**Product:** hand-cranked butterfly automaton, a desk model sold as a kit

**Who and why**
- Schools, museum shops and hobbyists order it from our catalogue to build and to show how a turning motion becomes a beat.
- For ages 14 and up. Low price matters more than finish.
- 200 kits a year.

**What it must do**
- Each turn, either way, gives one wing beat. The body rises and falls with it.
- Each wing beats through at least 65° and can be raised against 4 N mm at its root, by one finger on the crank.
- The wings follow at up to 120 turns a minute.
- The two wings stay within 5° of each other.
- It reads as a swallowtail across a room, in colour, without painting.

**Size and mass**
- In motion, within 180 mm by 180 mm on plan and 220 mm high.
- Its stand covers no more than 100 mm by 100 mm.
- Under 100 g.

**Use and abuse**
- Left alone, it stands on a 10° slope at any crank position. The user may steady it while cranking.
- A fingertip load of 1 N at a wing tip, up or down, does no damage.
- Indoors, 10 to 35 °C.

**Building and repair**
- It goes together by hand, with no tools, glue, loose hardware or batteries.
- A broken piece can be replaced with household tools.

**Our shop**
- A small kit workshop with a laser cutter, woodworking machines, desktop printers, a bench lathe and a small mill. Outside firms supply moulding, sheet metal, castings, wire forms and powder printing.

---

**What sets the sizes**

Two demands pull against each other: a wide beat, and light wings that a finger can knock. The working loads are tiny. The 1 N fingertip at a wing tip is the structural case, because the tip is 65 mm from its hinge and whatever supports the wing will be much closer in.

The body has to rise and fall, so I move the wing roots and prop the wings from below. When the root drops, its wing see-saws up over the prop. The alternative is a fixed body with a link from a moving rod to each wing. That adds four pivots with their play, and the body stays still.

**A rod that leans, and a guide that leans with it**

A crank with an 11.5 mm throw drives a rod 71.6 mm long from crankpin to wing roots. The rod needs guiding. A vertical slider above a separate connecting rod would do it with as many moving pieces and pivots, but the butterfly would not nod. Instead the rod slides through a rocker that swings on a level axle 49 mm above the crank. The rocker also carries the two props, so props, rod and wing roots lean together and plain hinges suffice. The lean covers 27° a turn, which nods the butterfly.

The props stand 18.5 mm from the middle and the hinges 2.4 mm, which leaves a 16.1 mm lever. The rod's stroke is 23 mm, and the wings go from 24° below level to 46° above: 70°. A 9 mm throw with the same rocker gives about 57°, too little. Moving the props out to a 20 mm lever gives about 59°.

At mid-stroke a wing turns about 0.06 rad per millimetre of lift, and the rod moves 11.5 mm per radian of crank. Two wings at 4 N mm therefore ask 2 × 4 × 0.06 × 11.5 = 5.5 N mm. The grip sits at 14 mm, so that is 0.4 N before friction. Friction in the guide may bring the finger force to about 1 N, which is to be tested. The guide is 12 mm long so that the rod can turn the rocker without jamming.

Nothing pulls the wings down; their weight does. At 120 turns a minute a 35° amplitude asks about 0.61 × 12.6² = 97 rad/s². A plate 65 mm wide, hinged at its edge and raised 46°, falls at 1.5 × 9.81 × cos 46° / 0.065 = 157 rad/s². It should follow, less whatever air and friction take.

**Printing it, and where the layers run**

Thirteen different pieces at 200 kits a year will not carry moulds. Laser-cut sheet would make the wings cheaply, but not their hinge pins or the rod's hooks, so loose wire would come back in. Powder printing makes all the shapes, but the colours would need dyeing. I print everything in PLA filament: brown foot, sleeve and grip, cream post and mechanism, black body, blue wings.

That choice shapes the pieces. Every shaft has a flat to lie on, so it bends along its layers. Every snap spring bends along them too. Printed holes vary, so press-fit sockets have play, and small pads that reach 0.04 mm into the mate crush to take it up. A catch backs up each press fit, and the rocker's bayonet backs up the axle. The crank's bore alone is drilled, to 5.3 mm.

**A stand that prints flat and a column that prints lying**

Foot and column in one print would put layers across the column, where it bends. So the foot prints on its underside, and a 12 mm square sleeve and an 8 mm square post print on their sides. The sleeve goes 32 mm into the foot and the post 33 mm into the sleeve.

The foot is 100 mm by 80 mm and is shifted 20 mm toward the butterfly, which hangs 24.5 mm to one side of the post. I estimate the centre of gravity at no more than 60 mm up and within 5 mm of the foot's middle. It then tips no sooner than at atan(35/60), about 30°.

**Two short bearings**

The crankshaft runs in only 8 mm of post. With 0.3 mm of play and chamfered mouths it tilts about 2.3°, so the crankpin floats about 1 mm each way. I accept that and give the rod's eye 0.5 mm of room on each side. The bore leaves 1.35 mm of post on each side of it.

The rocker's tilt shows at the wings, so its axle is 16 mm long with 0.4 mm of play. That lets it sink about 1.5°. The props are 37 mm apart, so their heights differ by 1 mm, and over the 16.1 mm lever the wings differ by about 3.5°.

Now the fingertip. 1 N down at the far tip puts 65.5 / 16.1 = 4.1 N on the prop, 39 mm from the post's face, or 159 N mm at the axle's root. Taken as a 4.4 mm round, to allow for its flat, the axle sees 19 MPa. The bayonet's groove is only 2.8 mm across. With 10 N at the axle's end, 3.6 mm away, it sees 17 MPa. Both are well below the 45 MPa or so at which I expect this PLA to yield, but the groove's corners are sharp. What they add must be worked out, or the corners rounded, before release.

**Wing roots without loose pins**

Each wing carries its own 2.4 mm pin between two lugs. The pin slides outward under a stiff hook on the rod's head. The body then presses in between the two pins and shuts them in, and a latch on the rod holds the body. One piece thus locks both wings. The body's keel also stops a lifted wing at 75°.

**Putting it together**

Sleeve into foot, post into sleeve. The handle goes through the post and the crank presses on from the other side until its leaf clicks. Then the grip snaps on. The axle presses into the post. The rocker slides on with its props forward and locks as it swings up. The rod drops through the guide, eye first, and the crankpin goes through the eye. Wings next, then the body. I expect 20 to 80 N for each press, to be tested.

There is nothing to wire or to buy in.

**Against the brief**

- One beat a turn, either way, with a rising body: met.
- Beat of 65°: 70° as drawn, but not shown with play. Lost at both ends of the stroke, the crankpin's 1 mm float alone takes nearly 5°. The beat must be measured, and the throw lengthened if it falls short.
- 4 N mm at each wing by one finger: met on the upstroke by the sum above; friction to be tested. On the downstroke a wing has only its weight.
- 120 turns a minute: to be tested.
- Wings within 5°: to be tested. The axle's play gives about 3.5°, and the rod's sideways play in its guide adds to that. Their sum is to be worked out at both ends of the beat, and the axle's play cut if it passes 5°.
- Swallowtail in colour: met in outline and raised veins. The veins are the same blue as the wing, since a second colour would complicate the print.
- Plan: met, 136 mm across and about 146 mm deep over a full turn.
- Height: met, about 197 mm at worst: root at 144 mm, 43 mm of raised wing and 10 mm of nod.
- Stand: met, 100 mm by 80 mm.
- Mass: not shown; I estimate 92 g with partly filled prints. Solid, the foot alone would weigh about 82 g and the toy over 100 g. Partly filled and with a foot 80 mm square, the toy would be 76 g, and the longer foot adds at most 20 × 80 × 8 mm of PLA, or 16 g; that is near the limit, so the infill must be set and a printed toy weighed.
- 10° slope: met by estimate, to be tested.
- 1 N at a wing tip: missed upward while nobody holds the foot, since the toy lifts, tumbles and may break. This stays open until the toy is shown to survive the tumble, or the client agrees that the foot may be held. Downward it stands by the sums below, but only just, so that is to be tested. Its strength is to be tested. I expect hook and pin to yield at 2.5 N or more. A raised wing on its stop is closer: 1 N at the tip is 65 N mm, and I expect the stop to bear about 80.
- 10 to 35 °C: met; PLA softens at about 55 °C, well above that, though not above a hot car.
- Assembly by hand: to be tested, since it hangs on the press forces.
- Repair: to be tested at the grip. Closed at its outer end, it would stay on its spindle for good, and grip and handle would be replaced together. So that end is open, and tweezers can pinch the spindle's barbs. The 8 mm pocket leaves 4 − 2.1 = 1.9 mm beside the spindle's nose for each tip of the tweezers, and each barb must give 3.1 − 2.75 = 0.35 mm, of the 0.75 mm that the slit allows. The other catches release by hand, with a blade or with tweezers, but crushed pads grip less the second time.
- Low price, at 200 kits a year: not costed. Filament and printer hours per kit are still to be worked out.

The light foot is the main trade-off. At most 0.90 × 35 / 96 = 0.33 N across the grip tips the toy, less than cranking may need, so one hand must hold the foot. A heavier foot would cure that, but would take the toy past 100 g. Against a push of 1 N down on the outer wing tip, the foot reaches 70 mm out from the post's middle on the butterfly's side. With 50 mm, only 0.745 × 40 = 30 N mm would hold against 1 N × 42 mm, and the toy would tip. With 70 mm, 0.745 × 60 = 45 N mm holds against 1 N × 22 mm. At full nod the tip also hangs 23 mm in front of the foot, so the toy would tip over the rounded front corner: 0.745 × 49 = 37 N mm then holds against 1 N × 36 mm. The added length's own weight, left out of these sums, helps, but that is close, so this push is to be tested at both wing tips. Upward, 1 N lifts any toy under 100 g, so a tumble on the desk is to be tested too.

design.py (build123d, millimetres) builds the pieces and their assembly, and ends with product, the parts list, where each made piece names the folder of its shop programs. Its other words: bodies: what moves as one, the first standing still; joins: how the copies of a body hold; joints: a tree, each at 0 in the pose drawn; holds_by: the pair that keeps a setting, or hand, or load; stops: copies that meet at the end of a range; loops: pins that close a linkage; followers: pushed along until they touch; order: each copy with the way it comes from, and how far; show: about six seconds of the product at work; yearly: how many are made in a year; spec: the ratings, loads, sizes and flows of such a product; turn: leaves its place by turning.

FILE: design.py
"""The crank drives a rod that slides through a rocker. The rod lifts and lowers the wing roots, and the
wings see-saw on the rocker's two uprights, where their weight keeps them. The butterfly nods with the rod."""
import functools
import math

from build123d import *


# Fits, on each side
RUN = 0.25
CLOSE = 0.2  # pivots whose play shows at the wings
SLIP = 0.15
SNUG = 0.1
PRESS = 0.04  # interference, on the crush pads only; a catch or the bayonet backs up each press fit
PAD_SIDE, PAD_HIGH, PAD_RAMP = 0.4, 0.3, 1.3  # every socket has play, and small pads that crush take it up
END_PLAY = 0.2
CATCH_PLAY = 0.25  # behind a barb that has snapped in
LEAD_IN = 0.4
EDGE = 0.3

# Base and post
FOOT_LONG, FOOT_WIDE, FOOT_HIGH, FOOT_CORNER, FOOT_EDGE = 100, 80, 8, 18, 1.5
FOOT_X = -20  # the foot reaches out under the butterfly, against a push down on its outer wing
PLINTH_TOP, PLINTH_SIDE, PLINTH_CORNER, PLINTH_ROOT = 34, 20, 3, 2
SLEEVE_SIDE = 12
SLEEVE_BOTTOM, SLEEVE_TOP = 2, 68
POST_SIDE = 8
POST_BOTTOM = SLEEVE_TOP - 33
LEG_LONG, LEG_THICK, LEG_BARB, LEG_CATCH = 16, 1.4, 0.6, 3  # snap legs of post and sleeve
RELEASE_WIDE, RELEASE_REACH = 4, 3  # openings through which a blade presses the legs in
PAD_IN = 2  # from the ends of a fit to its pads

# Axes
CRANK_Z = SLEEVE_TOP + 14
ROCKER_Z = CRANK_Z + 49
ROD_X = -24.5
THROW = 11.5
HANDLE_REACH = 14
ROD_LONG = 71.6  # crankpin to wing roots
HINGE_X = 2.4
HINGE_TILT = 5  # the wing roots slope down toward the tail

CRANK_ANGLE = -4
DIHEDRAL = 21.5

# Shafts: each has a flat, on which it is printed
JOURNAL_R, JOURNAL_FLAT = 2.5, 2
BEARING_D = 5.3  # the post's bore is drilled after printing
CRANKPIN_R, CRANKPIN_FLAT = 2, 1.6
BOSS_R = 3.5
BOSS_FLAT, BOSS_BEVEL, THROW_BOSS_BEVEL = 3, 1.2, 1.6  # leaves a floor under the sockets
COLLAR_R, COLLAR_THICK = 4.5, 1.6
POST_FACE = POST_SIDE / 2 + END_PLAY
HUB_END, WEB_THICK, WEB_TOP = 11, 3.5, 2.5
HANDLE_HUB_R, ARM_END, ARM_THICK, ARM_TOP = 3.2, 10, 2.5, 2.5
THROW_BOSS_R, END_BOSS_LONG = 4.1, 10.5
BOSS_EDGE = 0.5
KNUCKLE_R, KNUCKLE_THICK = 3.6, 2

# Handle and crankpin are pressed into the crank by keyed tenons
KEY_SIDE, KEY_TOP = 0.4, 0.8  # flats that carry the torque
NOSE_LONG, NOSE_LIP, NOSE_TOP, NOSE_NOTCH = 2.5, 0.9, -0.3, 0.6  # the handle's solid tenon ends in a notched nose
LEAF_THICK, LEAF_TIP, LEAF_ROOT, LEAF_GAP, LEAF_BARB = 0.9, 1.6, 5, 0.5, 0.4  # the crank's leaf clicks into that notch
CRANKPIN_TENON, CRANKPIN_PRONG, SOCKET_SPARE = 13.5, 10, 0.3  # solid at the socket's mouth
BARB_LONG, BARB_LAND, BARB_TAPER = 1.6, 0.7, 0.6
SLIT_SHARE, SLIT_FLARE, FLARE_LONG = 0.6, 0.2, 3  # the flare keeps the prongs' tips apart while they bend

# Grip
GRIP_D, GRIP_LONG, GRIP_EDGE = 11, 29.5, 1
GRIP_POCKET = 4  # radius of the open end, with room for tweezers beside the spindle's barbs
SPINDLE_LONG, SPINDLE_BARB, SPINDLE_NOSE, SPINDLE_PRONG = 22, 0.6, 2.5, 14

# Rod
ROD_R = 2.5
ROD_FLAT = 1.5  # its back is flat and square
ROD_BACK = -1.2  # from the rocker's axis
ROD_AHEAD = ROD_BACK + ROD_FLAT
EYE_R, EYE_FLARE = 3.2, 14
EYE_WIDE, EYE_BEVEL = 3.4, 1.8
EYE_AHEAD = ROD_BACK + EYE_R
EYE_FRONT = EYE_AHEAD + EYE_R
EYE_GAP = 4.4  # between the bosses, with room for the crank's wobble
SHANK_START = 5
FEATHER_START, FEATHER_FULL = 37, 43  # a feather key fills the keyway that the eye needs in the guide, and keeps the rod from twisting

# The rod's head: heights are from the wing pins
HEAD_FRONT = 7.6
HEAD_CHIN, FLANK_SLOPE = 2.2, 31
WING_PIN_R, HOOK_THICK, HOOK_TOP = 1.2, 1.6, 2.5
SEAT_R = WING_PIN_R + CLOSE
HOOK_R = SEAT_R + HOOK_THICK
LATCH_WIDE, LATCH_THICK, LATCH_BARB = 1.2, 0.9, 0.5  # a tongue in the head's back holds the body
LATCH_ROOT, LATCH_CATCH, LATCH_TIP, LATCH_GAP = 11.5, 2.8, 1.6, 0.4
LATCH_FACE = ROD_BACK + LATCH_THICK

# Rocker: it swings on a long axle that stands fast in the post
BAR_R = 3
ROCKER_HALF = -ROD_X - POST_FACE
ROCKER_BACK, BARREL_R = 3.6, 3.8
AXLE_R, AXLE_LONG = 2.4, 16
AXLE_PAD_X = 2.2  # two rings of three pads hold it in the post
GROOVE_R, GROOVE_WIDE, AXLE_HEAD = 1.4, 2, 1.6  # a bayonet keeps the rocker on
GROOVE_X = -POST_SIDE / 2 - AXLE_LONG + AXLE_HEAD
UPRIGHT_WIDE, UPRIGHT_DEEP, UPRIGHT_EDGE = 3.6, 4, 0.6
UPRIGHT_X = ROCKER_HALF - UPRIGHT_WIDE / 2
GUIDE_HALF, GUIDE_WALL, GUIDE_CHIN = 4.2, 1.4, 4
GUIDE_BELOW, GUIDE_ABOVE = 8.5, 3.5  # so long that the rod turns the rocker without jamming
GUIDE_LAND, GUIDE_EASE = 6, 0.2  # below this land its sides are eased, so that the rod is free to tilt sideways

# Body: points are (out from the middle, along it)
BODY_SEAT, BODY_THICK = 1.8, 1.6
THORAX_HALF, FACE_R, FACE_Y, WAIST_Y, TAIL_Y = 1.75, 2, -11.3, 4.6, 31.5
ABDOMEN = [(3.3, 8), (3.4, 12), (2.5, 20), (1.5, 27), (0.6, 31)]
FEELER_FORK = -18
FEELER = [(3.2, -25.5), (8, -33)]
FEELER_SIDE = 0.6  # one wide bead
KEEL_HALF = HINGE_X - SEAT_R
KEEL_DEEP, KEEL_KNEE, STOP_HIGH = 1.1, 0.8, 2.2  # from the wing pins; a lifted wing stops on the keel's shoulder
PEG_BACK, PEG_FRONT, PEG_END, LIP_END = 1.1, 3.9, 5.6, 4

# Wing: points are (out from the hinge, along it)
WING_THICK, RIB_HIGH, RIM_WIDE, VEIN_WIDE = 1.6, 0.4, 1.1, 0.9
LUG_WIDE, LUG_PLAY, LUG_FILLET, WINDOW_PLAY = 2.6, 0.4, 0.5, 0.3
ROOT_REACH, ROOT_RAMP = 5.5, 1  # lugs and root are as thick as the pin
WINDOW = HOOK_R + WINDOW_PLAY
LUG_FRONT, LUG_BACK = -HEAD_FRONT - LUG_PLAY - LUG_WIDE, -ROD_BACK + LUG_PLAY + LUG_WIDE
LEADING_EDGE = [(2.8, LUG_FRONT), (7.5, -20.5), (15.5, -35), (28, -48.5), (41, -55), (53, -56.8), (65, -55.5)]
FORE_CUSPS = [(65.5, -54), (60, -42.5), (56.5, -36.5), (54.5, -30), (53.5, -23.5), (52, -15), (49.5, -8), (44.5, -2.5), (38.5, 1.8)]
FORE_SCALLOPS = [0.8, 0.5, 0.5, 0.5, 0.7, 0.7, 0.9, 0.7]
NOTCH = [(36.6, 2.3), (34.8, 1.7), (35.2, 5.8)]
HIND_LOBE = [(38, 6.3), (41.3, 8.7), (44.7, 15), (45.5, 23)]
HIND_CUSPS = [(45.7, 34.3), (43, 43.6), (35.3, 53)]
HIND_SCALLOPS = [1.4, 0.9, 1.7]
TAIL = [(35.7, 58), (39.1, 64), (41.3, 71), (39.5, 75.2), (36.5, 73), (34.8, 68), (34.3, 61), (33.9, 57), (33.3, 54)]
HIND_EDGE = [(31.5, 52.4), (28.2, 52.6), (24, 49.4), (20, 50.7), (15.3, 46), (11.6, 36), (8.8, 21.5), (6.4, 10.5), (4.9, 6.3), (2.8, LUG_BACK)]
VEINS = [
    [(12, -28), (22, -39.8), (33.7, -46.9), (47, -50.2), (61.5, -49)],
    [(7.3, -18.5), (17.3, -32.5), (28.6, -40.6), (43.7, -44.7), (59.2, -42.8)],
    [(5, -13.5), (14.7, -26), (26.2, -34.2), (41.5, -38.3), (55.8, -36.8)],
    [(4, -11), (13.3, -20.8), (26, -28), (39.3, -31.4), (53.8, -30.6)],
    [(4, -9.7), (12, -15.8), (23.5, -21.3), (37, -24.3), (52.7, -24.2)],
    [(4, -8.8), (12, -12.5), (23, -15.4), (35, -16.9), (51.2, -15.6)],
    [(4, -8), (11, -9.6), (20.6, -11), (34, -11.1), (48.3, -9.2)],
    [(4, -7.4), (13.4, -8.2), (21.4, -8.1), (31.5, -7), (43.6, -3.9)],
    [(4, 2), (12.3, 12.2), (22.4, 18.2), (34.2, 19.1), (44.2, 15.4)],
    [(6.3, 8.5), (13.1, 17.3), (22, 23.8), (32.7, 26.9), (44, 25.6)],
    [(8.2, 16), (14.2, 24.4), (23, 32), (34, 35.3), (44.5, 33.9)],
    [(9.5, 23.5), (14, 30.4), (20.4, 37.8), (30, 42.7), (41, 43.3)],
]
OVALS = [
    [(31, -2.8), (23, -5.8), (12.6, -7.2), (6, -7), (3.7, -5.2), (4.6, -1.7), (9.8, 5), (18.3, 10.2), (27.4, 11.6), (32.8, 10.3), (34.4, 5.5), (33.7, 0.5)],
    [(12.5, 0), (14, -1.3), (18, -1.2), (23, -0.3), (27.5, 1), (29.3, 2.8), (29.7, 5.2), (28, 6.5), (24, 6.2), (19.5, 5), (15, 2.7)],
]
SMALLEST_CELL = 8  # mm2; where the veins run together the wing stays solid


def slider(crank_angle):
    """The rocker's lean, and how far down the rod the crankpin lies from the rocker's axis."""
    back = THROW * math.cos(math.radians(crank_angle))
    down = ROCKER_Z - CRANK_Z - THROW * math.sin(math.radians(crank_angle))
    apart = math.hypot(back, down)
    return math.degrees(math.atan2(back, down) + math.asin(EYE_AHEAD / apart)), math.sqrt(apart**2 - EYE_AHEAD**2)


LEAN, ROD_BELOW = slider(CRANK_ANGLE)
LEVER, TIP_CLEAR = UPRIGHT_X - HINGE_X, (WING_THICK + UPRIGHT_WIDE) / 2
TIP_RISE = LEVER * math.tan(math.radians(DIHEDRAL)) - TIP_CLEAR / math.cos(math.radians(DIHEDRAL))
WING_STOP = math.degrees(math.atan2(STOP_HIGH, THORAX_HALF - HINGE_X) - math.asin(WING_PIN_R / math.hypot(STOP_HIGH, THORAX_HALF - HINGE_X)))
UPRIGHT_HIGH = ROD_LONG - ROD_BELOW + TIP_RISE / math.cos(math.radians(HINGE_TILT))


def wing_angle(rod_below):
    """How far a wing stands above level when it lies on its upright."""
    rise = TIP_RISE + (rod_below - ROD_BELOW) * math.cos(math.radians(HINGE_TILT))
    return math.degrees(math.atan2(rise, LEVER) + math.asin(TIP_CLEAR / math.hypot(rise, LEVER)))


def d_section(radius, flat):
    """A circle with a flat below."""
    with BuildSketch() as section:
        Circle(radius)
        split(bisect_by=Plane((0, -flat, 0), z_dir=(0, 1, 0)))
    return section.sketch


def u_section(radius, flat, bevel=0):
    """Half round above, square below."""
    with BuildSketch() as section:
        Circle(radius)
        split(bisect_by=Plane((0, 0, 0), z_dir=(0, 1, 0)))
        Rectangle(2 * radius, flat, align=(Align.CENTER, Align.MAX))
        if bevel:
            chamfer(section.vertices().group_by(Axis.Y)[0], bevel)
    return section.sketch


def key_section(radius, flat, play=0):
    """A socket with four flats; with play, its tenon, which lies on the socket's floor."""
    with BuildSketch() as section:
        with Locations((0, -play)):
            Circle(radius - play)
        with Locations((0, -flat)):
            Rectangle(2 * (radius - KEY_SIDE - play), flat + radius - KEY_TOP - 2 * play, align=(Align.CENTER, Align.MIN), mode=Mode.INTERSECT)
    return section.sketch


def extrude_x(section, start, end, y=0, z=0, mode=Mode.ADD):
    """Adds a length of that section, along X, to the part being built."""
    extrude(Plane.YZ.offset(start) * Pos(y, z) * section, end - start, dir=(1, 0, 0), mode=mode)


def slit_end(radius, x, length, y=0):
    """Cuts the end of a shaft, in the part being built, into two prongs."""
    half = SLIT_SHARE * radius / 2
    with BuildSketch() as gap:
        with Locations((x, y)):
            SlotOverall(2 * length, 2 * half)
            Polygon((-FLARE_LONG, -half), (0, -half - SLIT_FLARE), (FLARE_LONG, -half), (FLARE_LONG, half), (0, half + SLIT_FLARE), (-FLARE_LONG, half), align=None)
    extrude(gap.sketch, BOSS_R, both=True, mode=Mode.SUBTRACT)


def crush_pad(at, toward, into, wide=PAD_SIDE, mode=Mode.ADD):
    """Adds a pad to the part being built. Its ramp points toward the mate as that comes in, and its crest stands into the mate's face at that point."""
    half, root = PAD_SIDE / 2, PRESS - PAD_HIGH
    with BuildSketch(Plane(at, x_dir=toward, z_dir=Vector(toward).cross(Vector(into)))) as pad:
        Polygon((-half - PAD_HIGH, root), (half + PAD_RAMP, root), (half, PRESS), (-half, PRESS), align=None)
    extrude(pad.sketch, wide / 2, both=True, mode=mode)


def key_pads(radius, *stations):
    """Pads on a keyed tenon: a pair on its sides at each station, and one on top that presses it on the socket's floor."""
    for x in stations:
        for side in (-1, 1):
            crush_pad((x, side * (radius - KEY_SIDE), 0), (-1, 0, 0), (0, side, 0))
    crush_pad((sum(stations) / len(stations), 0, radius - KEY_TOP), (-1, 0, 0), (0, 0, 1))


def faces_at(part, x):
    return part.faces().filter_by(Plane.YZ).filter_by_position(Axis.X, x - SNUG, x + SNUG)


def rim_at(part, x):
    """The outer edges of the face at x."""
    return [edge for face in faces_at(part, x) for edge in face.outer_wire().edges()]


def mouth_at(part, x):
    """The edges of the socket that opens in the face at x."""
    return [edge for face in faces_at(part, x) for wire in face.inner_wires() for edge in wire.edges()]


def legged_bar(side, bottom, top):
    """A square bar seen along X. It ends below in two legs with a barb each."""
    half, fork = side / 2, bottom + LEG_LONG
    with BuildSketch() as bar:
        with BuildLine():
            Polyline((0, top), (0, fork), (half - LEG_THICK, fork), (half - LEG_THICK, bottom), (half - LEAD_IN, bottom), (half + LEG_BARB, bottom + LEG_CATCH - BARB_LAND), (half + LEG_BARB, bottom + LEG_CATCH), (half, bottom + LEG_CATCH), (half, top), close=True)
        make_face()
        fillet(bar.vertices().filter_by_position(Axis.Y, fork - SNUG, fork + SNUG).sort_by(Axis.X)[-1], LEG_THICK)
        mirror(about=Plane.YZ)
    return bar.sketch


def square_socket(side, bottom, top, release_from, roof_pad=PAD_SIDE):
    """The pocket for such a bar: a lead-in, two rings of pads that grip it above its legs, and a recess and a release opening for each barb."""
    wall, ledge = side / 2 + SLIP, bottom + LEG_CATCH + CATCH_PLAY
    with BuildPart() as pocket:
        for plane, mode in ((Plane.XZ, Mode.ADD), (Plane.YZ, Mode.INTERSECT)):
            with BuildSketch(plane):
                Polygon((0, bottom), (wall, bottom), (wall, top - EDGE), (wall + EDGE, top), (0, top), align=None)
                mirror(about=Plane.YZ)
            extrude(amount=side, both=True, mode=mode)
        for level in (bottom + LEG_LONG + PAD_IN, top - PAD_IN):
            for x, y, wide in ((1, 0, roof_pad), (0, 1, PAD_SIDE), (-1, 0, PAD_SIDE), (0, -1, PAD_SIDE)):
                crush_pad((x * side / 2, y * side / 2, level), (0, 0, 1), (-x, -y, 0), wide, Mode.SUBTRACT)
        with BuildSketch(Plane.XY.offset(bottom)):
            Rectangle(2 * wall, 2 * (wall + LEG_BARB))
        extrude(amount=ledge - bottom)
        with BuildSketch(Plane.XY.offset(ledge)):
            Rectangle(RELEASE_WIDE, side + 2 * RELEASE_REACH)
        extrude(amount=release_from - ledge)
    return pocket.part


def make_foot():
    with BuildPart() as foot:
        with BuildSketch():
            with Locations((FOOT_X, 0)):
                RectangleRounded(FOOT_LONG, FOOT_WIDE, FOOT_CORNER)
        extrude(amount=FOOT_HIGH)
        chamfer(foot.edges().group_by(Axis.Z)[-1], FOOT_EDGE)
        chamfer(foot.edges().group_by(Axis.Z)[0], LEAD_IN)
        with BuildSketch(Plane.XY.offset(FOOT_HIGH)):
            RectangleRounded(PLINTH_SIDE, PLINTH_SIDE, PLINTH_CORNER)
        extrude(amount=PLINTH_TOP - FOOT_HIGH)
        chamfer(foot.edges().group_by(Axis.Z)[-1], FOOT_EDGE)
        fillet(foot.faces().filter_by(Plane.XY).sort_by(Axis.Z)[1].inner_wires()[0].edges(), PLINTH_ROOT)
        add(square_socket(SLEEVE_SIDE, SLEEVE_BOTTOM, PLINTH_TOP, release_from=0), mode=Mode.SUBTRACT)
    return foot.part


def make_sleeve():
    with BuildPart() as sleeve:
        extrude_x(legged_bar(SLEEVE_SIDE, SLEEVE_BOTTOM, SLEEVE_TOP), -SLEEVE_SIDE / 2, SLEEVE_SIDE / 2)
        chamfer(sleeve.edges().filter_by(Axis.Z).group_by(SortBy.LENGTH)[-1] + sleeve.edges().group_by(Axis.Z)[-1], EDGE)
        # It is printed lying, so the pads under the socket's roof bridge from wall to wall.
        add(square_socket(POST_SIDE, POST_BOTTOM, SLEEVE_TOP, release_from=POST_BOTTOM, roof_pad=SLEEVE_SIDE), mode=Mode.SUBTRACT)
    return sleeve.part


def make_post():
    """Both holes are level, so it works either way round."""
    with BuildPart() as post:
        with BuildSketch(Plane.YZ):
            add(legged_bar(POST_SIDE, POST_BOTTOM, ROCKER_Z))
            with Locations((0, ROCKER_Z)):
                Circle(POST_SIDE / 2)
        extrude(amount=POST_SIDE / 2, both=True)
        chamfer(post.edges().filter_by(Axis.Z).group_by(SortBy.LENGTH)[-1], EDGE)
        with Locations(Pos(0, 0, CRANK_Z) * Rot(0, 90, 0)):
            Hole(BEARING_D / 2)
        extrude_x(d_section(JOURNAL_R + SNUG, JOURNAL_FLAT + SNUG).rotate(Axis.Z, 90 + LEAN), -POST_SIDE, POST_SIDE, z=ROCKER_Z, mode=Mode.SUBTRACT)
        chamfer(mouth_at(post, -POST_SIDE / 2) + mouth_at(post, POST_SIDE / 2), EDGE)
        for turn, reach in ((0, JOURNAL_FLAT), (120, JOURNAL_R), (240, JOURNAL_R)):
            out = Vector(0, 1, 0).rotate(Axis.X, LEAN + turn)
            for x in (-AXLE_PAD_X, AXLE_PAD_X):
                crush_pad(Vector(x, 0, ROCKER_Z) + (reach - PRESS) * out, (1, 0, 0), -out)
        # The pads' crests follow the pin.
        extrude_x(d_section(JOURNAL_R - PRESS, JOURNAL_FLAT - PRESS).rotate(Axis.Z, 90 + LEAN), -POST_SIDE, POST_SIDE, z=ROCKER_Z, mode=Mode.SUBTRACT)
    return post.part


def make_crank():
    """Collar, hub, web and inner boss. The throw points along +Y."""
    boss_end, boss_start = ROD_X + EYE_GAP / 2, WEB_THICK - HUB_END
    leaf_x, leaf_top, catch_x = -HUB_END - LEAF_GAP, LEAF_THICK - BOSS_FLAT, NOSE_LIP + CATCH_PLAY - HUB_END - NOSE_LONG
    neck = CRANKPIN_TENON - BARB_LONG - CATCH_PLAY
    with BuildPart() as crank:
        extrude_x(d_section(COLLAR_R, BOSS_FLAT), -POST_FACE - COLLAR_THICK, -POST_FACE)
        chamfer(crank.edges().filter_by(GeomType.CIRCLE), EDGE)
        extrude_x(u_section(BOSS_R, BOSS_FLAT, BOSS_BEVEL), -HUB_END, -POST_FACE - EDGE)
        extrude_x(u_section(THROW_BOSS_R, BOSS_FLAT, THROW_BOSS_BEVEL), boss_end, boss_start, THROW)
        chamfer(rim_at(crank, boss_end) + rim_at(crank, boss_start), BOSS_EDGE)
        chamfer(rim_at(crank, -HUB_END), EDGE)
        with Locations((-HUB_END, 0, -BOSS_FLAT)):
            Box(WEB_THICK, THROW, BOSS_FLAT + WEB_TOP, align=Align.MIN)
        extrude_x(key_section(JOURNAL_R, JOURNAL_FLAT), -HUB_END, -POST_FACE, mode=Mode.SUBTRACT)
        # The leaf runs from the boss to under the handle's nose.
        with BuildSketch(Plane.XY.offset(-BOSS_FLAT)):
            Polygon((leaf_x, 0), (leaf_x, THROW), (leaf_x - LEAF_ROOT, THROW), (leaf_x - LEAF_TIP, 0), align=None)
        extrude(amount=LEAF_THICK)
        with BuildSketch(Plane.XZ):
            Polygon((catch_x, leaf_top), (leaf_x, leaf_top), (catch_x + EDGE, LEAF_BARB - JOURNAL_FLAT), (catch_x, LEAF_BARB - JOURNAL_FLAT), align=None)
        extrude(amount=-LEAF_TIP)
        # The crankpin's barbs spread in a window, where tweezers can pinch them.
        extrude_x(key_section(CRANKPIN_R, CRANKPIN_FLAT), boss_end, boss_end + neck, THROW, mode=Mode.SUBTRACT)
        with Locations((boss_end + neck, THROW, -BOSS_FLAT)):
            Box(CRANKPIN_TENON + SOCKET_SPARE - neck, 2 * (CRANKPIN_R + SNUG), BOSS_FLAT + CRANKPIN_R - KEY_TOP + SNUG, align=(Align.MIN, Align.CENTER, Align.MIN), mode=Mode.SUBTRACT)
    return crank.part


def make_crankpin():
    """Outer boss and pin, along +X from the face of the inner boss."""
    barb_x = BARB_LONG - CRANKPIN_TENON
    with BuildPart() as pin:
        with BuildSketch():
            Polygon((barb_x, 0), (barb_x, CRANKPIN_R), (barb_x - BARB_LAND, CRANKPIN_R), (-CRANKPIN_TENON, CRANKPIN_R - BARB_TAPER), (-CRANKPIN_TENON, 0), align=None)
        revolve(axis=Axis.X)
        split(bisect_by=Plane.XY.offset(-CRANKPIN_FLAT))
        split(bisect_by=Plane.XY.offset(CRANKPIN_R - KEY_TOP - 2 * SNUG), keep=Keep.BOTTOM)
        extrude_x(key_section(CRANKPIN_R, CRANKPIN_FLAT, play=SNUG), barb_x, 0)
        key_pads(CRANKPIN_R, -PAD_IN)
        extrude_x(d_section(CRANKPIN_R, CRANKPIN_FLAT), 0, EYE_GAP)
        extrude_x(u_section(THROW_BOSS_R, CRANKPIN_FLAT), EYE_GAP, EYE_GAP + END_BOSS_LONG)
        chamfer(pin.edges().group_by(Axis.X)[-1], BOSS_EDGE)
        slit_end(CRANKPIN_R, -CRANKPIN_TENON, CRANKPIN_PRONG)
    return pin.part


def make_handle():
    """Tenon, main journal, collar, arm and the grip's spindle."""
    shaft, barb_start = d_section(JOURNAL_R, JOURNAL_FLAT), ARM_END + SPINDLE_LONG
    barb_r, spindle_end, nose_x = JOURNAL_R + SPINDLE_BARB, barb_start + SPINDLE_NOSE, -HUB_END - NOSE_LONG
    with BuildPart() as handle:
        with BuildSketch(Plane((0, HANDLE_REACH, 0), x_dir=(1, 0, 0), z_dir=(0, 0, 1))):
            with BuildLine():
                Polyline((barb_start, 0), (barb_start, barb_r), (barb_start + BARB_LAND, barb_r), (spindle_end, JOURNAL_R - LEAD_IN), (spindle_end, 0), close=True)
            make_face()
        revolve(axis=Axis((0, HANDLE_REACH, 0), (1, 0, 0)))
        extrude_x(shaft, ARM_END, barb_start, HANDLE_REACH)
        split(bisect_by=Plane.XY.offset(-JOURNAL_FLAT))
        split(bisect_by=Plane.XY.offset(JOURNAL_FLAT), keep=Keep.BOTTOM)
        extrude_x(d_section(COLLAR_R, JOURNAL_FLAT), POST_FACE, POST_FACE + COLLAR_THICK)
        chamfer(handle.edges().filter_by(GeomType.CIRCLE).group_by(SortBy.RADIUS)[-1], EDGE)
        extrude_x(u_section(ARM_TOP, JOURNAL_FLAT), ARM_END - ARM_THICK, ARM_END, HANDLE_REACH)
        with Locations((ARM_END - ARM_THICK, 0, -JOURNAL_FLAT)):
            Box(ARM_THICK, HANDLE_REACH, JOURNAL_FLAT + ARM_TOP, align=Align.MIN)
        extrude_x(u_section(HANDLE_HUB_R, JOURNAL_FLAT), POST_FACE, ARM_END)
        extrude_x(shaft, -POST_FACE, POST_FACE)
        slit_end(JOURNAL_R, spindle_end, SPINDLE_PRONG, HANDLE_REACH)
        # The tenon's nose tapers, to lead it in, and is notched below for the crank's leaf.
        extrude_x(key_section(JOURNAL_R, JOURNAL_FLAT, play=SNUG), nose_x, -POST_FACE)
        key_pads(JOURNAL_R, PAD_IN - HUB_END, -POST_FACE - PAD_IN)
        with BuildSketch():
            Polygon((nose_x, 0), (nose_x, -JOURNAL_R), (-HUB_END, -JOURNAL_R), (-HUB_END, KEY_SIDE - JOURNAL_R - SNUG), align=None)
            Polygon((nose_x, JOURNAL_R), (nose_x, JOURNAL_R - KEY_SIDE - LEAD_IN), (nose_x + NOSE_LONG, JOURNAL_R), align=None)
        extrude(amount=JOURNAL_R, both=True, mode=Mode.SUBTRACT)
        with BuildSketch(Plane.XZ):
            Polygon((nose_x, NOSE_TOP), (-HUB_END, JOURNAL_R - KEY_TOP), (nose_x, JOURNAL_R), align=None)
            with Locations((nose_x + NOSE_LIP, -JOURNAL_FLAT)):
                Rectangle(NOSE_LONG - NOSE_LIP, NOSE_NOTCH, align=Align.MIN)
        extrude(amount=JOURNAL_R, both=True, mode=Mode.SUBTRACT)
    return handle.part


def make_grip():
    """The spindle's barbs catch behind the ledge in its bore. Its outer end is open, so that tweezers can pinch them."""
    bore, ledge = JOURNAL_R + RUN, SPINDLE_LONG - 2 * END_PLAY
    with BuildPart() as grip:
        Cylinder(GRIP_D / 2, GRIP_LONG, align=(Align.CENTER, Align.CENTER, Align.MIN))
        chamfer(grip.edges().filter_by(GeomType.CIRCLE), GRIP_EDGE)
        with BuildSketch(Plane.XZ):
            with BuildLine():
                Polyline((0, 0), (bore + LEAD_IN, 0), (bore, LEAD_IN), (bore, ledge), (GRIP_POCKET, ledge), (GRIP_POCKET, GRIP_LONG), (0, GRIP_LONG), close=True)
            make_face()
        revolve(axis=Axis.Z, mode=Mode.SUBTRACT)
    return grip.part


def guide_section(side_play):
    """The way for the rod, with a keyway that lets the eye through and takes the key."""
    with BuildSketch() as section:
        with Locations((0, ROD_AHEAD + SLIP - side_play)):
            add(u_section(ROD_R + side_play, ROD_FLAT + CLOSE + SLIP - side_play))
        Rectangle(EYE_WIDE + 2 * side_play, EYE_FRONT + CLOSE, align=(Align.CENTER, Align.MIN))
    return section.sketch


def make_rocker():
    """Cross bar, rod guide and two uprights. Y runs up the rod, Z forward."""
    front = EYE_FRONT + CLOSE + GUIDE_WALL
    with BuildPart() as rocker:
        # The round tips lie parallel to the wing pins.
        with BuildSketch(Plane(Pos(0, UPRIGHT_HIGH, 0) * Rot(-HINGE_TILT, 0, 0))):
            with Locations((-UPRIGHT_X, -UPRIGHT_HIGH / 2), (UPRIGHT_X, -UPRIGHT_HIGH / 2)):
                SlotCenterToCenter(UPRIGHT_HIGH, UPRIGHT_WIDE, rotation=90)
        extrude(amount=2 * ROCKER_BACK, both=True)
        split(bisect_by=Plane.XY.offset(-ROCKER_BACK))
        split(bisect_by=Plane.XY.offset(UPRIGHT_DEEP - ROCKER_BACK), keep=Keep.BOTTOM)
        chamfer(rocker.edges().group_by(Axis.Z)[-1], UPRIGHT_EDGE)
        split(bisect_by=Plane.XZ, keep=Keep.BOTTOM)
        with BuildPart() as bar:
            extrude_x(u_section(BAR_R, ROCKER_BACK, BOSS_BEVEL), -ROCKER_HALF, -GUIDE_HALF)
            chamfer(rim_at(bar, -ROCKER_HALF), BOSS_EDGE)
        extrude_x(u_section(BARREL_R, ROCKER_BACK, BOSS_BEVEL), GUIDE_HALF, ROCKER_HALF)
        # The guide: a close land above, eased below
        with BuildSketch(Plane.YZ):
            Polygon((-GUIDE_BELOW, -ROCKER_BACK), (GUIDE_ABOVE, -ROCKER_BACK), (GUIDE_ABOVE, front), (GUIDE_CHIN - GUIDE_BELOW, front), (-GUIDE_BELOW, front - GUIDE_CHIN), align=None)
        extrude(amount=GUIDE_HALF, both=True)
        chamfer(rocker.edges().filter_by(Axis.Y).group_by(Axis.Z)[-1], UPRIGHT_EDGE)
        extrude(Plane.XZ.offset(-GUIDE_ABOVE) * guide_section(SLIP), GUIDE_LAND, mode=Mode.SUBTRACT)
        extrude(Plane.XZ.offset(GUIDE_LAND - GUIDE_ABOVE) * guide_section(SLIP + GUIDE_EASE), GUIDE_BELOW, mode=Mode.SUBTRACT)
        chamfer(rocker.faces().filter_by(Plane.XZ).filter_by_position(Axis.Y, GUIDE_ABOVE - SNUG, GUIDE_ABOVE + SNUG)[0].inner_wires()[0].edges(), EDGE)
        # The bearing, and in it the tooth that runs in the axle's groove
        with Locations(Pos(ROCKER_HALF, 0, 0) * Rot(0, 90, 0)):
            Hole(AXLE_R + CLOSE, ROCKER_HALF - GUIDE_HALF)
        chamfer(mouth_at(rocker, ROCKER_HALF), EDGE)
        with Locations((GROOVE_X - ROD_X + END_PLAY, GROOVE_R + CLOSE, 0)):
            Box(GROOVE_WIDE - 2 * END_PLAY, AXLE_R - GROOVE_R + SNUG, 2 * AXLE_R, align=(Align.MIN, Align.MIN, Align.CENTER))
    return rocker.part


def make_rocker_pin():
    """The rocker's axle, with the knuckle that seats on the post. The rocker goes on with its uprights forward, and locks as it swings up."""
    face = POST_SIDE / 2
    with BuildPart() as pin:
        extrude_x(d_section(KNUCKLE_R, JOURNAL_FLAT), face, face + KNUCKLE_THICK)
        extrude_x(d_section(JOURNAL_R, JOURNAL_FLAT), -face, face)
        extrude_x(d_section(AXLE_R, JOURNAL_FLAT), GROOVE_X + GROOVE_WIDE, -face)
        with BuildSketch(Plane.YZ.offset(GROOVE_X)):
            Circle(GROOVE_R)
        extrude(amount=GROOVE_WIDE)
        extrude_x(d_section(AXLE_R, JOURNAL_FLAT), GROOVE_X - AXLE_HEAD, GROOVE_X)
        chamfer(rim_at(pin, GROOVE_X - AXLE_HEAD) + rim_at(pin, face + KNUCKLE_THICK), EDGE)
        # The rocker's tooth passes over this flat.
        with Locations((GROOVE_X, 0, GROOVE_R)):
            Box(AXLE_HEAD, 2 * AXLE_R, AXLE_R, align=(Align.MAX, Align.CENTER, Align.MIN), mode=Mode.SUBTRACT)
    return pin.part


def hook_section():
    """The rod's head, seen along the wing pins: two stiff hooks that open toward the gap between them."""
    slope, gap = math.radians(FLANK_SLOPE), THORAX_HALF + SNUG
    flank = (HINGE_X + HOOK_R * math.cos(slope), -HOOK_R * math.sin(slope))
    neck = flank[1] - (flank[0] - ROD_R) / math.tan(slope)
    with BuildSketch() as head:
        Polygon((0, neck), (ROD_R, neck), flank, (HINGE_X, 0), (0, 0), align=None)
        with Locations((HINGE_X, 0)):
            Circle(HOOK_R)
            Circle(SEAT_R, mode=Mode.SUBTRACT)
        Polygon((-HOOK_R, -SEAT_R), (HINGE_X, -SEAT_R), (HINGE_X, 0), (gap, 0), (gap, HOOK_TOP), (HINGE_X + HOOK_R, HOOK_TOP), (HINGE_X + HOOK_R, 2 * HOOK_R), (-HOOK_R, 2 * HOOK_R), align=None, mode=Mode.SUBTRACT)
        mirror(about=Plane.YZ)
    return head.sketch


def eye_section(front):
    """Of the eye's flare and of the key: flat at the back and the sides, round in front."""
    return Pos(0, front - EYE_WIDE / 2) * u_section(EYE_WIDE / 2, front - EYE_WIDE / 2 - ROD_BACK)


def make_rod():
    """Eye, shank and head. Y runs up the rod from the crankpin, Z forward."""
    overhang, groove = HEAD_FRONT - EYE_FRONT + EDGE, LATCH_WIDE + 2 * LATCH_GAP
    on_back = (Align.CENTER, Align.MIN, Align.MIN)
    with BuildPart() as rod:
        # Head, with its chin sloping back to the shank
        with BuildSketch(Plane(Pos(0, ROD_LONG, 0) * Rot(-HINGE_TILT, 0, 0)).offset(HEAD_FRONT)):
            add(hook_section())
        extrude(amount=-2 * HEAD_FRONT)
        split(bisect_by=Plane.XY.offset(ROD_BACK))
        with BuildSketch(Plane.YZ):
            with Locations((ROD_LONG - HEAD_CHIN, HEAD_FRONT)):
                Polygon((overhang, overhang), (-PEG_END, overhang), (-PEG_END, -overhang), (-overhang, -overhang), align=None)
        extrude(amount=HINGE_X + HOOK_R, both=True, mode=Mode.SUBTRACT)
        # Shank, flaring into the eye below and into the key above
        with BuildSketch(Plane.XZ.offset(-SHANK_START)):
            with Locations((0, ROD_AHEAD)):
                add(u_section(ROD_R, ROD_FLAT))
        extrude(amount=SHANK_START - (ROD_LONG - LIP_END))
        for slim, full in ((EYE_FLARE, 0), (FEATHER_START, FEATHER_FULL)):
            loft([Plane.XZ.offset(-slim) * eye_section(ROD_AHEAD + ROD_R - EDGE), Plane.XZ.offset(-full) * eye_section(EYE_FRONT)])
        extrude(Plane.XZ.offset(-FEATHER_FULL) * eye_section(EYE_FRONT), FEATHER_FULL - (ROD_LONG - LIP_END))
        extrude_x(u_section(EYE_R, EYE_R, EYE_BEVEL), -EYE_WIDE / 2, EYE_WIDE / 2, z=EYE_AHEAD)
        with Locations(Pos(0, 0, EYE_AHEAD) * Rot(0, 90, 0)):
            Hole(CRANKPIN_R + CLOSE)
        chamfer(rod.edges().filter_by(GeomType.CIRCLE).filter_by(lambda edge: math.isclose(edge.radius, CRANKPIN_R + CLOSE)), EDGE)
        # Socket for the body's peg, and room for its lip
        with Locations((0, ROD_LONG - PEG_END, PEG_BACK)):
            Box(2 * (KEEL_HALF + SNUG), PEG_END, PEG_FRONT - PEG_BACK + 2 * SNUG, align=on_back, mode=Mode.SUBTRACT)
        with Locations((0, ROD_LONG - LIP_END - RUN, ROD_BACK)):
            Box(LATCH_WIDE + 2 * SNUG, LIP_END, PEG_BACK - ROD_BACK, align=on_back, mode=Mode.SUBTRACT)
        # The latch lies flush in a groove, and bends along the layers.
        with Locations((0, ROD_LONG - LATCH_ROOT, ROD_BACK)):
            Box(groove, LATCH_ROOT, LATCH_THICK + LATCH_BARB, align=on_back, mode=Mode.SUBTRACT)
        with BuildSketch(Plane.YZ):
            with Locations((ROD_LONG, LATCH_FACE)):
                Polygon((-LATCH_ROOT, -LATCH_THICK), (-LATCH_TIP, -LATCH_THICK), (-LATCH_TIP, 0), (LEAD_IN - LATCH_CATCH, LATCH_BARB), (-LATCH_CATCH, LATCH_BARB), (-LATCH_CATCH, 0), (EDGE - LATCH_ROOT, 0), (-LATCH_ROOT, EDGE), align=None)
        extrude(amount=LATCH_WIDE / 2, both=True)
    return rod.part


def make_body():
    """Head, thorax and abdomen, with the feelers. The keel fills the gap between the hooks, and so shuts the wing pins in. Z = 0 is the underside."""
    along_pins = Plane(Pos(0, 0, -BODY_SEAT) * Rot(90 - HINGE_TILT, 0, 0))
    lip, notch = LATCH_FACE + SNUG, LATCH_FACE + LATCH_BARB + SNUG
    pad_z = PAD_IN - BODY_SEAT - PEG_END
    with BuildPart() as body:
        with BuildSketch():
            with BuildLine():
                Polyline((0, TAIL_Y), (0, FACE_Y), (THORAX_HALF, FACE_Y), (THORAX_HALF, WAIST_Y))
                side = Spline((THORAX_HALF, WAIST_Y), *ABDOMEN, tangents=((0, 1), (-1, 3)))
                TangentArc(side @ 1, (0, TAIL_Y), tangent=side % 1)
            make_face()
            mirror(about=Plane.YZ)
            with Locations((0, FACE_Y)):
                Circle(FACE_R)
        extrude(amount=BODY_THICK)
        # Keel, and room for the wings' lugs beside it
        with BuildSketch(along_pins.offset(-LUG_BACK)):
            with Locations((0, -KEEL_DEEP)):
                Rectangle(2 * THORAX_HALF, KEEL_DEEP + STOP_HIGH, align=(Align.CENTER, Align.MIN))
        extrude(amount=LUG_BACK - LUG_FRONT)
        with BuildSketch(along_pins.offset(-LUG_BACK)):
            Polygon((KEEL_HALF, -SEAT_R), (HINGE_X, -SEAT_R), (HINGE_X, 2 * STOP_HIGH - KEEL_KNEE), (THORAX_HALF, STOP_HIGH), (KEEL_HALF, KEEL_KNEE), align=None)
            mirror(about=Plane.YZ)
        extrude(amount=LUG_BACK - LUG_FRONT + LUG_PLAY, mode=Mode.SUBTRACT)
        # Feelers
        with BuildSketch(Plane.XY.offset(BODY_THICK)):
            SlotArc(Edge.make_three_point_arc((0, FEELER_FORK), *FEELER), FEELER_SIDE)
            mirror(about=Plane.YZ)
            SlotCenterPoint((0, (FACE_Y + FEELER_FORK) / 2), (0, FACE_Y), FEELER_SIDE + SNUG)
        extrude(amount=-FEELER_SIDE)
        # The peg is pressed into the rod's head, and the rod's latch clicks over the lip behind it.
        with Locations((0, -PEG_BACK, -BODY_SEAT - KEEL_DEEP / 2)):
            Box(2 * KEEL_HALF, PEG_FRONT - PEG_BACK, PEG_END - KEEL_DEEP / 2, align=(Align.CENTER, Align.MAX, Align.MAX))
        chamfer(body.edges().group_by(Axis.Z)[0], EDGE)
        for side in (-1, 1):
            crush_pad((side * (KEEL_HALF + SNUG), -(PEG_BACK + PEG_FRONT) / 2, pad_z), (0, 0, -1), (side, 0, 0))
        crush_pad((0, -PEG_FRONT - 2 * SNUG, pad_z), (0, 0, -1), (0, -1, 0))
        with BuildSketch(Plane.YZ):
            with Locations((0, -BODY_SEAT)):
                Polygon((-PEG_BACK, 0), (-PEG_BACK, -LIP_END), (-notch, -LIP_END), (-lip, LATCH_BARB - LIP_END), (-lip, -LATCH_CATCH - CLOSE), (-notch, -LATCH_CATCH - CLOSE), (-notch, 0), align=None)
        extrude(amount=LATCH_WIDE / 2, both=True)
    return body.part


def scallops(cusps, depths):
    for start, end, depth in zip(cusps, cusps[1:], depths):
        SagittaArc(start, end, depth)


def wing_outline(with_tail):
    with BuildSketch() as outline:
        with BuildLine():
            Spline(*LEADING_EDGE)
            Line(LEADING_EDGE[-1], FORE_CUSPS[0])
            scallops(FORE_CUSPS, FORE_SCALLOPS)
            ThreePointArc(FORE_CUSPS[-1], *NOTCH[:2])
            Line(*NOTCH[1:])
            Spline(NOTCH[-1], *HIND_LOBE)
            scallops([HIND_LOBE[-1], *HIND_CUSPS], HIND_SCALLOPS)
            if with_tail:
                Spline(HIND_CUSPS[-1], *TAIL)
            else:
                Line(HIND_CUSPS[-1], TAIL[-1])
            Spline(TAIL[-1], *HIND_EDGE)
            Line(HIND_EDGE[-1], LEADING_EDGE[0])
        make_face()
    return outline.sketch


def oval_vein(points):
    with BuildSketch() as ring:
        with BuildLine():
            Spline(*points, periodic=True)
        middle = make_face()
        offset(middle, VEIN_WIDE / 2)
        offset(middle, -VEIN_WIDE / 2, mode=Mode.SUBTRACT)
    return ring.sketch


@functools.cache
def make_right_wing():
    """A plate with raised rim and veins. Two lugs carry the hinge pin, which lies on the Y axis."""
    half = WING_THICK / 2
    with BuildPart() as wing:
        with BuildSketch() as plate:
            add(wing_outline(with_tail=True))
            with Locations((0, LUG_FRONT)):
                Rectangle(WINDOW, LUG_BACK - LUG_FRONT, align=Align.MIN)
            with Locations((0, (LUG_FRONT + LUG_BACK) / 2)):
                RectangleRounded(2 * WINDOW, LUG_BACK - LUG_FRONT - 2 * LUG_WIDE, LUG_FILLET, mode=Mode.SUBTRACT)
        extrude(amount=half, both=True)
        # Root and pin
        with BuildPart():
            extrude(plate.sketch, WING_PIN_R, dir=(0, 0, 1))
            with BuildSketch(Plane.XZ):
                Polygon((0, 0), (ROOT_REACH, 0), (ROOT_REACH, half), (ROOT_REACH - ROOT_RAMP, WING_PIN_R), (0, WING_PIN_R), align=None)
            extrude(amount=-2 * LUG_FRONT, both=True, mode=Mode.INTERSECT)
        extrude(Plane.XZ.offset(-LUG_BACK) * d_section(WING_PIN_R, half), LUG_BACK - LUG_FRONT, dir=(0, -1, 0))
        with BuildSketch(Plane.XY.offset(half), mode=Mode.PRIVATE) as cells:
            add(wing_outline(with_tail=False))
            offset(amount=-RIM_WIDE)
            Rectangle(2 * ROOT_REACH, -4 * LUG_FRONT, mode=Mode.SUBTRACT)
            for vein in VEINS:
                SlotArc(Edge.make_spline([Vector(p) for p in vein]), VEIN_WIDE, mode=Mode.SUBTRACT)
            for oval in OVALS:
                add(oval_vein(oval), mode=Mode.SUBTRACT)
        extrude([cell for cell in cells.sketch.faces() if cell.area > SMALLEST_CELL], RIB_HIGH, dir=(0, 0, -1), mode=Mode.SUBTRACT)
    return wing.part


def make_left_wing():
    with BuildPart() as wing:
        add(make_right_wing())
        mirror(about=Plane.YZ, mode=Mode.REPLACE)
    return wing.part

# Where the links stand
CRANK_AT = Pos(0, 0, CRANK_Z) * Rot(CRANK_ANGLE, 0, 0)
GRIP_AT = CRANK_AT * Pos(ARM_END + END_PLAY, HANDLE_REACH, 0) * Rot(0, 90, 0)
ROCKER_AT = Pos(ROD_X, 0, ROCKER_Z) * Rot(90 + LEAN, 0, 0)
ROD_AT = ROCKER_AT * Pos(0, -ROD_BELOW, 0)
BODY_AT = ROD_AT * Pos(0, ROD_LONG + BODY_SEAT, 0) * Rot(-90, 0, 0)
HEAD_AT = ROD_AT * Pos(0, ROD_LONG, 0) * Rot(-90 - HINGE_TILT, 0, 0)
RIGHT_WING_AT = HEAD_AT * Pos(HINGE_X, 0, 0) * Rot(0, -DIHEDRAL, 0)
LEFT_WING_AT = HEAD_AT * Pos(-HINGE_X, 0, 0) * Rot(0, DIHEDRAL, 0)

if __name__ == "__main__":
    assembly = Compound(children=[
        Location() * make_foot(),  # Foot-1
        Location() * make_sleeve(),  # Sleeve-1
        Location() * make_post(),  # Post-1
        CRANK_AT * make_crank(),  # Crank-1
        CRANK_AT * Pos(ROD_X + EYE_GAP / 2, THROW, 0) * Rot(0, 0, 180) * make_crankpin(),  # Crankpin-1
        CRANK_AT * make_handle(),  # Handle-1
        GRIP_AT * make_grip(),  # Grip-1
        ROCKER_AT * make_rocker(),  # Rocker-1
        ROCKER_AT * Pos(-ROD_X, 0, 0) * make_rocker_pin(),  # Rocker pin-1
        ROD_AT * make_rod(),  # Rod-1
        BODY_AT * make_body(),  # Body-1
        RIGHT_WING_AT * make_right_wing(),  # Right wing-1
        LEFT_WING_AT * make_left_wing(),  # Left wing-1
    ])


def point(place, x=0, y=0, z=0):
    return list((place * Pos(x, y, z)).position)


def way(place, x=0, y=0, z=0):
    return list((place * Pos(x, y, z)).position - place.position)


# One turn of the crank gives these ranges. The wings stand lowest at the top of the stroke, and beat up to 46 degrees; a finger can lift them on to their stop.
LEANS, BELOWS = zip(*map(slider, range(360)))
NOD_RANGE = [min(LEANS) - LEAN, max(LEANS) - LEAN]
LIFT_RANGE = [ROD_BELOW - max(BELOWS), ROD_BELOW - min(BELOWS)]
WING_RANGE = [math.floor(wing_angle(min(BELOWS)) - DIHEDRAL), WING_STOP - DIHEDRAL]
RIGHT_PIN, LEFT_PIN = (point(wing, y=(LUG_FRONT + LUG_BACK) / 2) for wing in (RIGHT_WING_AT, LEFT_WING_AT))
UNHOOK = THORAX_HALF + SNUG - WING_THICK / 2 - RUN - HINGE_X  # a wing that stands upright slides this far, out from under its hook

BROWN, CREAM, BLUE, BLACK = "#b0561a plastic", "#dfc9a8 plastic", "#3cc6dc plastic", "#22282e plastic"
COLOURS = {"Foot": BROWN, "Sleeve": BROWN, "Grip": BROWN, "Post": CREAM, "Crank": CREAM, "Crankpin": CREAM, "Handle": CREAM, "Rocker": CREAM, "Rocker pin": CREAM, "Rod": CREAM, "Body": BLACK, "Right wing": BLUE, "Left wing": BLUE}
FAST_PAIRS = [("Sleeve-1", "Foot-1"), ("Post-1", "Sleeve-1"), ("Handle-1", "Crank-1"), ("Crankpin-1", "Crank-1"), ("Body-1", "Rod-1")]

product = {
    "name": "Hand-cranked butterfly automaton",
    "yearly": 200,
    "pieces": {name: {"folder": name.lower().replace(" ", "_"), "material": "PLA", "finish": colour} for name, colour in COLOURS.items()},
    "bodies": {
        "stand": ["Foot-1", "Sleeve-1", "Post-1", "Rocker pin-1"],
        "crank": ["Crank-1", "Crankpin-1", "Handle-1"],
        "grip": ["Grip-1"],
        "rocker": ["Rocker-1"],
        "rod": ["Rod-1", "Body-1"],
        "right wing": ["Right wing-1"],
        "left wing": ["Left wing-1"],
    },
    "joins": [
        *[[*pair, kind] for pair in FAST_PAIRS for kind in ("press", "snap")],
        ["Rocker pin-1", "Post-1", "press"],
        # This snap only keeps the grip on, and leaves it free to turn
        ["Grip-1", "Handle-1", "snap"],
    ],
    "joints": [
        # A hand drives the crank; let go, it has only the friction of its bearings to hold it
        {"name": "crank", "type": "hinge", "on": "stand", "moves": "crank", "at": point(CRANK_AT), "axis": [1, 0, 0], "holds_by": "hand"},
        {"name": "grip", "type": "hinge", "on": "crank", "moves": "grip", "at": point(GRIP_AT, z=SPINDLE_LONG / 2), "axis": [1, 0, 0]},
        {"name": "nod", "type": "hinge", "on": "stand", "moves": "rocker", "at": [-POST_SIDE / 2 - AXLE_LONG / 2, 0, ROCKER_Z], "axis": [1, 0, 0], "range": NOD_RANGE},
        {"name": "lift", "type": "slide", "on": "rocker", "moves": "rod", "at": point(ROCKER_AT), "axis": way(ROCKER_AT, y=1), "range": LIFT_RANGE},
        {"name": "right wing", "type": "hinge", "on": "rod", "moves": "right wing", "at": RIGHT_PIN, "axis": way(HEAD_AT, y=-1), "range": WING_RANGE},
        {"name": "left wing", "type": "hinge", "on": "rod", "moves": "left wing", "at": LEFT_PIN, "axis": way(HEAD_AT, y=1), "range": WING_RANGE},
    ],
    "stops": [
        {"joint": "right wing", "at": WING_RANGE[1], "between": ["Right wing-1", "Body-1"]},
        {"joint": "left wing", "at": WING_RANGE[1], "between": ["Left wing-1", "Body-1"]},
    ],
    "loops": [{"between": ["rod", "crank"], "at": point(CRANK_AT, ROD_X, THROW), "axis": [1, 0, 0]}],
    "followers": [
        {"joint": "right wing", "between": ["Right wing-1", "Rocker-1"], "toward": -1},
        {"joint": "left wing", "between": ["Left wing-1", "Rocker-1"], "toward": -1},
    ],
    "order": [
        {"put": ["Foot-1"]},
        {"put": ["Sleeve-1"], "from": [0, 0, 1], "travel": 36},
        {"put": ["Post-1"], "from": [0, 0, 1], "travel": 36},
        {"put": ["Handle-1"], "from": [1, 0, 0], "travel": 20},
        {"put": ["Crank-1"], "from": [-1, 0, 0], "travel": 12},
        {"put": ["Grip-1"], "from": [1, 0, 0], "travel": 30},
        {"put": ["Rocker pin-1"], "from": [1, 0, 0], "travel": 28},
        {"put": ["Rocker-1"], "turn": {"at": [0, 0, ROCKER_Z], "axis": [1, 0, 0], "angle": 90}, "from": [-1, 0, 0], "travel": 20},
        {"put": ["Rod-1"], "from": way(ROD_AT, y=1), "travel": 70},
        {"put": ["Crankpin-1"], "from": [-1, 0, 0], "travel": 20},
        {"put": ["Right wing-1"], "turn": {"at": RIGHT_PIN, "axis": way(HEAD_AT, y=-1), "angle": 90 - DIHEDRAL}, "path": [way(HEAD_AT, x=UNHOOK), way(HEAD_AT, z=10)]},
        {"put": ["Left wing-1"], "turn": {"at": LEFT_PIN, "axis": way(HEAD_AT, y=1), "angle": 90 - DIHEDRAL}, "path": [way(HEAD_AT, x=-UNHOOK), way(HEAD_AT, z=10)]},
        {"put": ["Body-1"], "from": way(ROD_AT, y=1), "travel": 18},
    ],
    "show": [{"move": {"crank": 1440, "grip": -1440}, "seconds": 6, "steady": True}],
    "spec": {
        "grams": 92,
        "work": [{"drive": "crank", "by": "finger", "out": "right wing", "travel": 65, "newtons": 4}],
    },
}
